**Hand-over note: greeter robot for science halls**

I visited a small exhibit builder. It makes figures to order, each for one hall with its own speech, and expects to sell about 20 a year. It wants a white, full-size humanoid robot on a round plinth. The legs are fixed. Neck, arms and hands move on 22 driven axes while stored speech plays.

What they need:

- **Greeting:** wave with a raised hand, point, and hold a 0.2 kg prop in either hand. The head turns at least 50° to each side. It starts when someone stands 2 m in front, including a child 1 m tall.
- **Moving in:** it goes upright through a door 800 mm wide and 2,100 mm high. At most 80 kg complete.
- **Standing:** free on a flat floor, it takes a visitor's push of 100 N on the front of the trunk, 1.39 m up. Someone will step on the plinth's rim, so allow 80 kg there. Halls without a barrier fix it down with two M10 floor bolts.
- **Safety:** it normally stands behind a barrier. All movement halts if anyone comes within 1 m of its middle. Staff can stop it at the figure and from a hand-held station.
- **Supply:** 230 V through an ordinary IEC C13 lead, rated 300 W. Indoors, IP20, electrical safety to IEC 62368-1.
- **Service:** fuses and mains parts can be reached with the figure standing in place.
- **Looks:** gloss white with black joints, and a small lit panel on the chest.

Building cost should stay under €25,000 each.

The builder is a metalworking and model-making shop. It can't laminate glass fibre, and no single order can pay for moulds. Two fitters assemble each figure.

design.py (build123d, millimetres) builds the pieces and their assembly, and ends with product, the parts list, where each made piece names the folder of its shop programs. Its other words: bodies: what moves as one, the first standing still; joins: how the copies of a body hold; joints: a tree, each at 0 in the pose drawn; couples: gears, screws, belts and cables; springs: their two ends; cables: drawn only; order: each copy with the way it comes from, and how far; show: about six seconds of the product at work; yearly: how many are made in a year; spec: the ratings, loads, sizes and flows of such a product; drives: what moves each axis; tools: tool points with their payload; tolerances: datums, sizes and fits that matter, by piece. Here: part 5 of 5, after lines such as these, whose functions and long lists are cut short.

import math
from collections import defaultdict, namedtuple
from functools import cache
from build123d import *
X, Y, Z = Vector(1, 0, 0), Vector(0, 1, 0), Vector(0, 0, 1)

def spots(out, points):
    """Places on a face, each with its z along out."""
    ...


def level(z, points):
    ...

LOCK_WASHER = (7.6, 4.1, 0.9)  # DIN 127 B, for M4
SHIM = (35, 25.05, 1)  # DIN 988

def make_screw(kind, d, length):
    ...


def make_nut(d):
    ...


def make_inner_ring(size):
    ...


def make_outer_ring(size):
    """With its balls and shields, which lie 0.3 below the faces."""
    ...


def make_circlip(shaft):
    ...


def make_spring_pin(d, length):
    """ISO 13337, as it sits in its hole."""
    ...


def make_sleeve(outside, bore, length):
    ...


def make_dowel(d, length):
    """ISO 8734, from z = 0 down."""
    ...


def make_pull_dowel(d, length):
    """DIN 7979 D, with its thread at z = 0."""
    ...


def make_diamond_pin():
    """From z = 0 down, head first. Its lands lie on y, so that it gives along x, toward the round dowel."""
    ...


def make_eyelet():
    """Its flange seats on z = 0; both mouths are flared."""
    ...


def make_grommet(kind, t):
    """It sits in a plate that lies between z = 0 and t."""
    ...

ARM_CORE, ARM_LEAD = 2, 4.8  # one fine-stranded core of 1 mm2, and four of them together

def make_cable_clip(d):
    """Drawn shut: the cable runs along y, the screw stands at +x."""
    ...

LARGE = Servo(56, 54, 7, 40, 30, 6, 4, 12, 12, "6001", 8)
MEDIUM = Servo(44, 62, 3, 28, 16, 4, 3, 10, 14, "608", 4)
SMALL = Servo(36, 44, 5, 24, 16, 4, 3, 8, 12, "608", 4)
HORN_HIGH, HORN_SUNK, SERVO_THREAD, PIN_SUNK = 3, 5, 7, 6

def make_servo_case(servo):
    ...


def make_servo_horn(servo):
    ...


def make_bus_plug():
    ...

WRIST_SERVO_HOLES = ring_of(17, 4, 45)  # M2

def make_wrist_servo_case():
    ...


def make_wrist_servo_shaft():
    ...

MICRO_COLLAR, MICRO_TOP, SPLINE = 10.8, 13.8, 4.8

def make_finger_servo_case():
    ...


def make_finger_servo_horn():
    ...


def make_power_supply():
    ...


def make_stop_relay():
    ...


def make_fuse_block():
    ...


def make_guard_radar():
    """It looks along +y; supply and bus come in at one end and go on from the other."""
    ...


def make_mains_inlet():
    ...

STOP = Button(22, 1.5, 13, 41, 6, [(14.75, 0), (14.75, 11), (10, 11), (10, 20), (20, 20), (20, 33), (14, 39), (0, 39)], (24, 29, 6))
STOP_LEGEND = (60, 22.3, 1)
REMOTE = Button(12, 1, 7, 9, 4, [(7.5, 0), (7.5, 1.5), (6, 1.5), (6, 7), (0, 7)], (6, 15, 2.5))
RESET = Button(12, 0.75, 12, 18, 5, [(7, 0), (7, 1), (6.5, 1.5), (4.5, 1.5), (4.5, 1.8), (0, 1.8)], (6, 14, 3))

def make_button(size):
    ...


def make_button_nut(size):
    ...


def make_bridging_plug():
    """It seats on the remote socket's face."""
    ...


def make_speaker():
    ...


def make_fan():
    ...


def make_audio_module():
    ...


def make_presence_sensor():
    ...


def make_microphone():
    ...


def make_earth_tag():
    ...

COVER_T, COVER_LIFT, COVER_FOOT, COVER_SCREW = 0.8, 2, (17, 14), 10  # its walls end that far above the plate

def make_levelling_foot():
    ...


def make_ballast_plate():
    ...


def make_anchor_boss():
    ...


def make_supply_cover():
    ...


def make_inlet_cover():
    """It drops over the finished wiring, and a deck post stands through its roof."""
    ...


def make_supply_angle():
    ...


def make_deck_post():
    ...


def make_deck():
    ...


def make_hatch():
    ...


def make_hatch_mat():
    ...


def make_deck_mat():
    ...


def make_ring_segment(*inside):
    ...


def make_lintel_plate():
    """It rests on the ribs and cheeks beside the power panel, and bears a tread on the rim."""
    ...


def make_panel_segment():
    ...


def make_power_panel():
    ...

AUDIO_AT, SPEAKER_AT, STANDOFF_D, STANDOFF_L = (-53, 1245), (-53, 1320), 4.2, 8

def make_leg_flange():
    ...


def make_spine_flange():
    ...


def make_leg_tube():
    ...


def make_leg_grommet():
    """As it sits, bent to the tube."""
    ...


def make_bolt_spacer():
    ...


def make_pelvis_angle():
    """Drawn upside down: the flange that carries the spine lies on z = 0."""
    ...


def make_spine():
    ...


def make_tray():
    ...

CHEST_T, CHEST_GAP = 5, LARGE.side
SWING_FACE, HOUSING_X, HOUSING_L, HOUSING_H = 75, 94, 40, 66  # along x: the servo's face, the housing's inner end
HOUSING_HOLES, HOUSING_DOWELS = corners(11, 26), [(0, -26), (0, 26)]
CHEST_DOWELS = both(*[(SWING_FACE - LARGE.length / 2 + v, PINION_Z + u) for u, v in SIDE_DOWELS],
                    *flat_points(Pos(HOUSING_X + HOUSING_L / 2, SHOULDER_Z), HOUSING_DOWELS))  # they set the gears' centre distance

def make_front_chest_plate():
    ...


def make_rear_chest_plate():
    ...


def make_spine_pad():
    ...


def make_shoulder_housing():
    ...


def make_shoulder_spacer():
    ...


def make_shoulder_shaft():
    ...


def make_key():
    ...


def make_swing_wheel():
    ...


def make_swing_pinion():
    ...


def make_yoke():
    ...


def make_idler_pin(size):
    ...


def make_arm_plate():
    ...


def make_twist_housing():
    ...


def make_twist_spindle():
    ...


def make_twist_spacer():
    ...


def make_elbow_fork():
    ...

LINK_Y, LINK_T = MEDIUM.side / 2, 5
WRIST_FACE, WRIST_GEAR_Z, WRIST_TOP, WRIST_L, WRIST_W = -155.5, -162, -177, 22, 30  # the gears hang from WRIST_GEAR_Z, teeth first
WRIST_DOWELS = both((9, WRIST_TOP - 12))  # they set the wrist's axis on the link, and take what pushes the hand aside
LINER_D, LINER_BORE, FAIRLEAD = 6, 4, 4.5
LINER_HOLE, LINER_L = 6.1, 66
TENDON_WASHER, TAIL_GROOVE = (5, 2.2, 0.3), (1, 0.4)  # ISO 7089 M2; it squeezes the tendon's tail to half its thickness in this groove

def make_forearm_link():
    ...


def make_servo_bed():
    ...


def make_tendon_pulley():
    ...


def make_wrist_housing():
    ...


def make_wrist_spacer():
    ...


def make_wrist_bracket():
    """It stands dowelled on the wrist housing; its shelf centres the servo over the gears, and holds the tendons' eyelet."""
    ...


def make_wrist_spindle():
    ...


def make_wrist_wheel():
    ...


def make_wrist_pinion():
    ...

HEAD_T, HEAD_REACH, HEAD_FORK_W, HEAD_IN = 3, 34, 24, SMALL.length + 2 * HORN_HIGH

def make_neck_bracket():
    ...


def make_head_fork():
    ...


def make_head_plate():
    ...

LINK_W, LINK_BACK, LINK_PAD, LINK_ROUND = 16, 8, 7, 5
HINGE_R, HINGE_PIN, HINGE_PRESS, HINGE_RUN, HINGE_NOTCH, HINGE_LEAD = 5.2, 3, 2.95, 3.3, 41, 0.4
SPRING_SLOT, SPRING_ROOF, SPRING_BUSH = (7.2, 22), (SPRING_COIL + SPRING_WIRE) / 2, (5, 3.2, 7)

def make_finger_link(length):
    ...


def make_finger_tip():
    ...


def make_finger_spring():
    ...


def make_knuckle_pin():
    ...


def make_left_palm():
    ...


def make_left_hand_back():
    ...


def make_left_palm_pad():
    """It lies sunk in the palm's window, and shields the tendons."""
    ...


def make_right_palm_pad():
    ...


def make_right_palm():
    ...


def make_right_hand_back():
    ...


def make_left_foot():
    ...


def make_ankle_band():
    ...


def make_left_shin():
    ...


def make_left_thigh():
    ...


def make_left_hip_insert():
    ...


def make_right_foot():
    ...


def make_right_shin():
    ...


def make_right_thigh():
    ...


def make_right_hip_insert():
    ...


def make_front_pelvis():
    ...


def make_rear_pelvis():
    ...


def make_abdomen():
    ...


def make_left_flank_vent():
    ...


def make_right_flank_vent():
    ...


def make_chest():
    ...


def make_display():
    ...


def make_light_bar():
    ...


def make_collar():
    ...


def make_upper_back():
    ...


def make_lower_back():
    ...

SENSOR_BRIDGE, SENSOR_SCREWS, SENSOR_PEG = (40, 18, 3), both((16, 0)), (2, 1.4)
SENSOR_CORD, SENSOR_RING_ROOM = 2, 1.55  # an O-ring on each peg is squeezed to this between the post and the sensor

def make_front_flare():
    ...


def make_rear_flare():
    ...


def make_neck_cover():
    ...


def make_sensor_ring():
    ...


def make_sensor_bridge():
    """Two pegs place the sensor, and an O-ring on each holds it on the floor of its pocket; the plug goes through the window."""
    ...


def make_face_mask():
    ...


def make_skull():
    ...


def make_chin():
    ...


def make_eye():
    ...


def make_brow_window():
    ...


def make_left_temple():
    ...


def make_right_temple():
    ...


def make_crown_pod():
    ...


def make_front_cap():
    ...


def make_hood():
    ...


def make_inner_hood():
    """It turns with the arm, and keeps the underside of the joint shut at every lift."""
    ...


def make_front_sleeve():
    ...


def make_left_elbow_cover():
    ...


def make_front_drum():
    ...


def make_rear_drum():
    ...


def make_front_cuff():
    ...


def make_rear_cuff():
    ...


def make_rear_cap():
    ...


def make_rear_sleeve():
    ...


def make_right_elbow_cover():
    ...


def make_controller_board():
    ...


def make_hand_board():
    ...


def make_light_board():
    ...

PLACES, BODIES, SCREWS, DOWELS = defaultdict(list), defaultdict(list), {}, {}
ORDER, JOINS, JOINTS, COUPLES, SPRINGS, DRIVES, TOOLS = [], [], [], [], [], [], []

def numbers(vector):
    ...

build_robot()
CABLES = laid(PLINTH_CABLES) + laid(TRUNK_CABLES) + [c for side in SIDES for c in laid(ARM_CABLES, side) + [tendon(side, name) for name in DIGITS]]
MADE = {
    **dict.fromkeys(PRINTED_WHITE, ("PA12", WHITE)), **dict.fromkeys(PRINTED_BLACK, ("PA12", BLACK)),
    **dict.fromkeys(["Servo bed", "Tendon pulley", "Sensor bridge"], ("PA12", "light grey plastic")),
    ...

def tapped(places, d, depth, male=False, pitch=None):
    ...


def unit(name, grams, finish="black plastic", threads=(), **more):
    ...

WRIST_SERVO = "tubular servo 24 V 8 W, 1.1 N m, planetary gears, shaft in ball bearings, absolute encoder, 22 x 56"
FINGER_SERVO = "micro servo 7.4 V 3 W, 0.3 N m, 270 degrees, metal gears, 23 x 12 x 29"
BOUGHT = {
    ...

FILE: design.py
    "Presence sensor": unit("time-of-flight distance sensor module 5 V, 4 m", 2, "green plastic"),
    "Sensor ring": {"bought": f"ORING {SENSOR_PEG[0]}x{SENSOR_CORD}"},
    "Guard radar": unit("24 GHz presence radar, 24 V 1 W, 120 x 70 degrees, 0.2 to 6 m, RS-485, flanged housing 50 x 18 x 30", 30),
    "Microphone": unit("electret microphone capsule 9.7 x 4.5", 0.6, "aluminium"),
    "Bus plug": unit("keyed, latching crimp plug with cable grip, 2 power pins 15 A + 2 signal pins", 1, "white plastic"),
    "Tendon liner": unit("PTFE tube 6 x 4", 2.2, "white plastic", material="PTFE"),
    "Wrist servo case": unit(WRIST_SERVO, 85, "steel", tapped(spots(Z, level(0, WRIST_SERVO_HOLES)), 2, 5)), "Wrist servo shaft": unit(WRIST_SERVO, 5, "steel"),
    "Finger servo case": unit(FINGER_SERVO, 19.4), "Finger servo horn": unit(FINGER_SERVO, 0.6, "aluminium", tapped([Pos(0, 0, MICRO_TOP)], 2, 4.5))}


def made_piece(name):
    material, finish = MADE[name]
    more = {"flexible": True} if name == "Finger spring" else {}
    return {"folder": name.lower().replace(" ", "_"), "material": material, "finish": finish, **more}


def placed(kind, piece):
    return [at * piece for at in PLACES[kind]]


if __name__ == "__main__":
    assembly = Compound(children=[
        *placed("Ballast plate", make_ballast_plate()),  # Ballast plate
        *placed("Anchor boss", make_anchor_boss()),  # Anchor boss
        *placed("Levelling foot", make_levelling_foot()),  # Levelling foot
        *placed("Power supply", make_power_supply()),  # Power supply
        *placed("Supply angle", make_supply_angle()),  # Supply angle
        *placed("Button screw M4x6", make_screw("Button", 4, 6)),  # Button screw M4x6
        *placed("Button screw M4x8", make_screw("Button", 4, 8)),  # Button screw M4x8
        *placed("Fuse block", make_fuse_block()),  # Fuse block
        *placed("Stop relay", make_stop_relay()),  # Stop relay
        *placed("Guard radar", make_guard_radar()),  # Guard radar
        *placed("Earth tag", make_earth_tag()),  # Earth tag
        *placed("Lock washer", make_sleeve(*LOCK_WASHER)),  # Lock washer
        *placed("Button screw M4x10", make_screw("Button", 4, 10)),  # Button screw M4x10
        *placed("Cable clip 5", make_cable_clip(5)),  # Cable clip 5
        *placed("Cable clip 8", make_cable_clip(8)),  # Cable clip 8
        *placed("Power panel", make_power_panel()),  # Power panel
        *placed("Mains inlet", make_mains_inlet()),  # Mains inlet
        *placed("Remote socket", make_button(REMOTE)),  # Remote socket
        *placed("Remote socket nut", make_button_nut(REMOTE)),  # Remote socket nut
        *placed("Reset button", make_button(RESET)),  # Reset button
        *placed("Reset button nut", make_button_nut(RESET)),  # Reset button nut
        *placed("Bridging plug", make_bridging_plug()),  # Bridging plug
        *placed("Inlet cover", make_inlet_cover()),  # Inlet cover

        *placed("Cover grommet", make_grommet("Cover grommet", COVER_T)),  # Cover grommet
        *placed("Deck post", make_deck_post()),  # Deck post
        *placed("Button screw M4x25", make_screw("Button", 4, 25)),  # Button screw M4x25
        *placed("Deck", make_deck()),  # Deck
        *placed("Countersunk screw M4x16", make_screw("Countersunk", 4, 16)),  # Countersunk screw M4x16
        *placed("Deck mat", make_deck_mat()),  # Deck mat
        *placed("Left foot", make_left_foot()),  # Left foot
        *placed("Right foot", make_right_foot()),  # Right foot
        *placed("Tapping screw 3.5x25", make_screw("Tapping", 3.5, 25)),  # Tapping screw 3.5x25
        *placed("Leg flange", make_leg_flange()),  # Leg flange
        *placed("Leg tube", make_leg_tube()),  # Leg tube
        *placed("Leg grommet", make_leg_grommet()),  # Leg grommet
        *placed("Countersunk screw M8x25", make_screw("Countersunk", 8, 25)),  # Countersunk screw M8x25
        *placed("Panel segment", make_panel_segment()),  # Panel segment
        *placed("Lintel plate", make_lintel_plate()),  # Lintel plate
        *placed("Ring segment", make_ring_segment()),  # Ring segment
        *placed("Ankle band", make_ankle_band()),  # Ankle band
        *placed("Left shin", make_left_shin()),  # Left shin
        *placed("Button screw M3x6", make_screw("Button", 3, 6)),  # Button screw M3x6
        *placed("Left thigh", make_left_thigh()),  # Left thigh
        *placed("Left hip insert", make_left_hip_insert()),  # Left hip insert
        *placed("Right shin", make_right_shin()),  # Right shin
        *placed("Right thigh", make_right_thigh()),  # Right thigh
        *placed("Right hip insert", make_right_hip_insert()),  # Right hip insert
        *placed("Bolt spacer", make_bolt_spacer()),  # Bolt spacer
        *placed("Pelvis angle", make_pelvis_angle()),  # Pelvis angle
        *placed("Cap screw M6x50", make_screw("Cap", 6, 50)),  # Cap screw M6x50
        *placed("Lock nut M6", make_nut(6)),  # Lock nut M6
        *placed("Spine flange", make_spine_flange()),  # Spine flange
        *placed("Spine", make_spine()),  # Spine
        *placed("Cap screw M6x20", make_screw("Cap", 6, 20)),  # Cap screw M6x20
        *placed("Front chest plate", make_front_chest_plate()),  # Front chest plate
        *placed("Shoulder housing", make_shoulder_housing()),  # Shoulder housing
        *placed("Outer ring 6005", make_outer_ring("6005")),  # Outer ring 6005
        *placed("Inner ring 6005", make_inner_ring("6005")),  # Inner ring 6005
        *placed("Shoulder spacer", make_shoulder_spacer()),  # Shoulder spacer
        *placed("Shoulder shaft", make_shoulder_shaft()),  # Shoulder shaft
        *placed("Shim ring", make_sleeve(*SHIM)),  # Shim ring
        *placed("Key", make_key()),  # Key
        *placed("Swing wheel", make_swing_wheel()),  # Swing wheel
        *placed("Circlip 25", make_circlip(25)),  # Circlip 25
        *placed("Large servo case", make_servo_case(LARGE)),  # Large servo case
        *placed("Large servo horn", make_servo_horn(LARGE)),  # Large servo horn
        *placed("Bus plug", make_bus_plug()),  # Bus plug
        *placed("Swing pinion", make_swing_pinion()),  # Swing pinion
        *placed("Dowel 8x16", make_dowel(8, 16)),  # Dowel 8x16
        *placed("Cap screw M4x16", make_screw("Cap", 4, 16)),  # Cap screw M4x16
        *placed("Dowel 4x12", make_dowel(4, 12)),  # Dowel 4x12
        *placed("Diamond pin", make_diamond_pin()),  # Diamond pin
        *placed("Twist housing", make_twist_housing()),  # Twist housing
        *placed("Outer ring 6805", make_outer_ring("6805")),  # Outer ring 6805
        *placed("Inner ring 6805", make_inner_ring("6805")),  # Inner ring 6805
        *placed("Twist spacer", make_twist_spacer()),  # Twist spacer
        *placed("Twist spindle", make_twist_spindle()),  # Twist spindle
        *placed("Medium servo case", make_servo_case(MEDIUM)),  # Medium servo case
        *placed("Medium servo horn", make_servo_horn(MEDIUM)),  # Medium servo horn
        *placed("Cap screw M3x25", make_screw("Cap", 3, 25)),  # Cap screw M3x25
        *placed("Button screw M5x12", make_screw("Button", 5, 12)),  # Button screw M5x12
        *placed("Rear chest plate", make_rear_chest_plate()),  # Rear chest plate
        *placed("Chest grommet", make_grommet("Chest grommet", CHEST_T)),  # Chest grommet
        *placed("Spine pad", make_spine_pad()),  # Spine pad
        *placed("Cap screw M6x75", make_screw("Cap", 6, 75)),  # Cap screw M6x75
        *placed("Tray", make_tray()),  # Tray
        *placed("Standoff", make_sleeve(STANDOFF_D, 3, STANDOFF_L)),  # Standoff
        *placed("Controller board", make_controller_board()),  # Controller board
        *placed("Audio module", make_audio_module()),  # Audio module
        *placed("Speaker", make_speaker()),  # Speaker
        *placed("Yoke", make_yoke()),  # Yoke
        *placed("Cable clip 4.8", make_cable_clip(ARM_LEAD)),  # Cable clip 4.8
        *placed("Button screw M3x8", make_screw("Button", 3, 8)),  # Button screw M3x8
        *placed("Elbow fork", make_elbow_fork()),  # Elbow fork
        *placed("Left palm", make_left_palm()),  # Left palm
        *placed("Left palm pad", make_left_palm_pad()),  # Left palm pad
        *placed("Finger link 42", make_finger_link(42)),  # Finger link 42
        *placed("Finger link 27", make_finger_link(27)),  # Finger link 27
        *placed("Finger spring", make_finger_spring()),  # Finger spring
        *placed("Spring bush", make_sleeve(*SPRING_BUSH)),  # Spring bush
        *placed("Hinge pin", make_spring_pin(HINGE_PIN, LINK_W)),  # Hinge pin
        *placed("Finger tip", make_finger_tip()),  # Finger tip
        *placed("Finger link 46", make_finger_link(46)),  # Finger link 46
        *placed("Finger link 34", make_finger_link(34)),  # Finger link 34
        *placed("Knuckle pin", make_knuckle_pin()),  # Knuckle pin
        *placed("Left hand back", make_left_hand_back()),  # Left hand back
        *placed("Tapping screw 2.2x9.5", make_screw("Tapping", 2.2, 9.5)),  # Tapping screw 2.2x9.5
        *placed("Wrist housing", make_wrist_housing()),  # Wrist housing
        *placed("Outer ring 6802", make_outer_ring("6802")),  # Outer ring 6802
        *placed("Inner ring 6802", make_inner_ring("6802")),  # Inner ring 6802
        *placed("Wrist spacer", make_wrist_spacer()),  # Wrist spacer
        *placed("Wrist spindle", make_wrist_spindle()),  # Wrist spindle
        *placed("Circlip 15", make_circlip(15)),  # Circlip 15
        *placed("Wrist wheel", make_wrist_wheel()),  # Wrist wheel
        *placed("Set screw M3x3", make_screw("Set", 3, 3)),  # Set screw M3x3
        *placed("Dowel 3x10", make_dowel(3, 10)),  # Dowel 3x10
        *placed("Wrist bracket", make_wrist_bracket()),  # Wrist bracket
        *placed("Eyelet", make_eyelet()),  # Eyelet
        *placed("Wrist servo case", make_wrist_servo_case()),  # Wrist servo case
        *placed("Wrist servo shaft", make_wrist_servo_shaft()),  # Wrist servo shaft
        *placed("Cap screw M2x8", make_screw("Cap", 2, 8)),  # Cap screw M2x8
        *placed("Wrist pinion", make_wrist_pinion()),  # Wrist pinion
        *placed("Set screw M3x5", make_screw("Set", 3, 5)),  # Set screw M3x5
        *placed("Forearm link", make_forearm_link()),  # Forearm link
        *placed("Button screw M3x10", make_screw("Button", 3, 10)),  # Button screw M3x10
        *placed("Servo bed", make_servo_bed()),  # Servo bed
        *placed("Finger servo case", make_finger_servo_case()),  # Finger servo case
        *placed("Finger servo horn", make_finger_servo_horn()),  # Finger servo horn
        *placed("Tapping screw 2.2x8", make_screw("Tapping", 2.2, 8)),  # Tapping screw 2.2x8
        *placed("Tendon pulley", make_tendon_pulley()),  # Tendon pulley
        *placed("Tendon washer", make_sleeve(*TENDON_WASHER)),  # Tendon washer
        *placed("Cap screw M2x6", make_screw("Cap", 2, 6)),  # Cap screw M2x6
        *placed("Tapping screw 2.9x13", make_screw("Tapping", 2.9, 13)),  # Tapping screw 2.9x13
        *placed("Hand board", make_hand_board()),  # Hand board
        *placed("Tapping screw 2.2x6.5", make_screw("Tapping", 2.2, 6.5)),  # Tapping screw 2.2x6.5
        *placed("Outer ring 608", make_outer_ring("608")),  # Outer ring 608
        *placed("Inner ring 608", make_inner_ring("608")),  # Inner ring 608
        *placed("Idler pin 608", make_idler_pin("608")),  # Idler pin 608
        *placed("Rear drum", make_rear_drum()),  # Rear drum
        *placed("Rear cuff", make_rear_cuff()),  # Rear cuff
        *placed("Front cuff", make_front_cuff()),  # Front cuff
        *placed("Front drum", make_front_drum()),  # Front drum
        *placed("Tendon liner", make_sleeve(LINER_D, LINER_BORE, LINER_L)),  # Tendon liner
        *placed("Pull dowel 4x12", make_pull_dowel(4, 12)),  # Pull dowel 4x12
        *placed("Button screw M4x12", make_screw("Button", 4, 12)),  # Button screw M4x12
        *placed("Left elbow cover", make_left_elbow_cover()),  # Left elbow cover
        *placed("Right elbow cover", make_right_elbow_cover()),  # Right elbow cover
        *placed("Outer ring 6001", make_outer_ring("6001")),  # Outer ring 6001
        *placed("Inner ring 6001", make_inner_ring("6001")),  # Inner ring 6001
        *placed("Idler pin 6001", make_idler_pin("6001")),  # Idler pin 6001
        *placed("Arm plate", make_arm_plate()),  # Arm plate
        *placed("Inner hood", make_inner_hood()),  # Inner hood
        *placed("Pull dowel 8x20", make_pull_dowel(8, 20)),  # Pull dowel 8x20
        *placed("Button screw M6x12", make_screw("Button", 6, 12)),  # Button screw M6x12
        *placed("Hood", make_hood()),  # Hood
        *placed("Front cap", make_front_cap()),  # Front cap
        *placed("Rear cap", make_rear_cap()),  # Rear cap
        *placed("Front sleeve", make_front_sleeve()),  # Front sleeve
        *placed("Rear sleeve", make_rear_sleeve()),  # Rear sleeve
        *placed("Right palm", make_right_palm()),  # Right palm
        *placed("Right palm pad", make_right_palm_pad()),  # Right palm pad
        *placed("Right hand back", make_right_hand_back()),  # Right hand back
        *placed("Neck bracket", make_neck_bracket()),  # Neck bracket
        *placed("Cap screw M4x20", make_screw("Cap", 4, 20)),  # Cap screw M4x20
        *placed("Small servo case", make_servo_case(SMALL)),  # Small servo case
        *placed("Small servo horn", make_servo_horn(SMALL)),  # Small servo horn
        *placed("Head fork", make_head_fork()),  # Head fork
        *placed("Neck cover", make_neck_cover()),  # Neck cover
        *placed("Head plate", make_head_plate()),  # Head plate
        *placed("Head grommet", make_grommet("Head grommet", HEAD_T)),  # Head grommet
        *placed("Face mask", make_face_mask()),  # Face mask
        *placed("Chin", make_chin()),  # Chin
        *placed("Eye", make_eye()),  # Eye
        *placed("Left temple", make_left_temple()),  # Left temple
        *placed("Right temple", make_right_temple()),  # Right temple
        *placed("Brow window", make_brow_window()),  # Brow window
        *placed("Presence sensor", make_presence_sensor()),  # Presence sensor
        *placed("Sensor bridge", make_sensor_bridge()),  # Sensor bridge
        *placed("Sensor ring", make_sensor_ring()),  # Sensor ring
        *placed("Crown pod", make_crown_pod()),  # Crown pod
        *placed("Microphone", make_microphone()),  # Microphone
        *placed("Skull", make_skull()),  # Skull
        *placed("Front pelvis", make_front_pelvis()),  # Front pelvis
        *placed("Tapping screw 3.5x16", make_screw("Tapping", 3.5, 16)),  # Tapping screw 3.5x16
        *placed("Abdomen", make_abdomen()),  # Abdomen
        *placed("Left flank vent", make_left_flank_vent()),  # Left flank vent
        *placed("Right flank vent", make_right_flank_vent()),  # Right flank vent
        *placed("Chest", make_chest()),  # Chest
        *placed("Display", make_display()),  # Display
        *placed("Light bar", make_light_bar()),  # Light bar
        *placed("Light board", make_light_board()),  # Light board
        *placed("Tapping screw 3.5x19", make_screw("Tapping", 3.5, 19)),  # Tapping screw 3.5x19
        *placed("Collar", make_collar()),  # Collar
        *placed("Front flare", make_front_flare()),  # Front flare
        *placed("Upper back", make_upper_back()),  # Upper back
        *placed("Stop legend", make_sleeve(*STOP_LEGEND)),  # Stop legend
        *placed("Stop button", make_button(STOP)),  # Stop button
        *placed("Stop button nut", make_button_nut(STOP)),  # Stop button nut
        *placed("Rear flare", make_rear_flare()),  # Rear flare
        *placed("Rear pelvis", make_rear_pelvis()),  # Rear pelvis
        *placed("Lower back", make_lower_back()),  # Lower back
        *placed("Fan", make_fan()),  # Fan
        *placed("Tapping screw 2.9x16", make_screw("Tapping", 2.9, 16)),  # Tapping screw 2.9x16
        *placed("Supply cover", make_supply_cover()),  # Supply cover
        *placed("Hatch", make_hatch()),  # Hatch
        *placed("Hatch mat", make_hatch_mat()),  # Hatch mat
    ])

GREETING = [  # no axis passes its speed, which is 1.5 times its mean in a smooth move
    {"light": True, "move": {"neck turn": -30, "neck nod": 10, "right shoulder swing": 50, "right shoulder lift": 25, "right elbow": 66, "right wrist": -45,
                             "left shoulder swing": 25, "left elbow": 50}, "seconds": 1.8},
    {"move": {"right shoulder swing": 70, "right elbow": 85, "right arm twist": -26, "neck nod": -8, "left wrist": -40, "left arm twist": 25,
              "left shoulder lift": 18}, "seconds": 0.8},
    {"move": {"right arm twist": 18, "neck turn": 0}, "seconds": 1.2},
    {"move": {"neck turn": 35, "neck nod": 12, "right shoulder swing": 50, "right elbow": 66, "right arm twist": 0, "left shoulder swing": 50, "left elbow": 35,
              **{f"right {name}": 49 for name in ("middle", "ring", "little")}, "right index": 29, "right thumb": 4,
              **{f"left {name}": 59 for name in ("middle", "ring", "little")}, "left index": -11, "left thumb": 4}, "seconds": 1.2},
    {"move": {drive["joint"]: 0 for drive in DRIVES}, "seconds": 1.8}]

PIN_POSITION = 0.05  # the holes of each pair of pins are reamed in one set-up, on the mill or through hardened bushes, and gauged to this zone
PIN_HOLES = {
    "Front chest plate": level(CHEST_T / 2, CHEST_DOWELS), "Forearm link": level(LINK_T / 2, WRIST_DOWELS),
    "Shoulder housing": [(v, s * (CHEST_GAP - PIN_SUNK) / 2, HOUSING_L / 2 + u) for s in (-1, 1) for u, v in HOUSING_DOWELS],
    "Wrist housing": [(x, LINK_Y - PIN_SUNK / 2, z - WRIST_TOP + WRIST_L) for x, z in WRIST_DOWELS]}

product = {
    "name": "Humanoid exhibit robot", "yearly": 20,
    "pieces": {name: made_piece(name) if name in MADE else BOUGHT[name] for name in PLACES},
    "bodies": dict(BODIES), "joins": JOINS, "joints": JOINTS, "couples": COUPLES, "springs": SPRINGS, "drives": DRIVES, "tools": TOOLS,
    "cables": CABLES, "order": ORDER, "show": GREETING,
    "tolerances": {name: {"features": [{"at": numbers(p), "size": "H7", "position": PIN_POSITION} for p in holes]} for name, holes in PIN_HOLES.items()},
    "spec": {"size": [680, 680, 1870], "volts": 230, "watts": 300, "ip": 20,
             "loads": [{"on": "Abdomen-1", "newtons": 100, "way": [0, 1, 0], "at": [0, -69, 1390]}],  # a visitor's push
             "grams": 67000}}
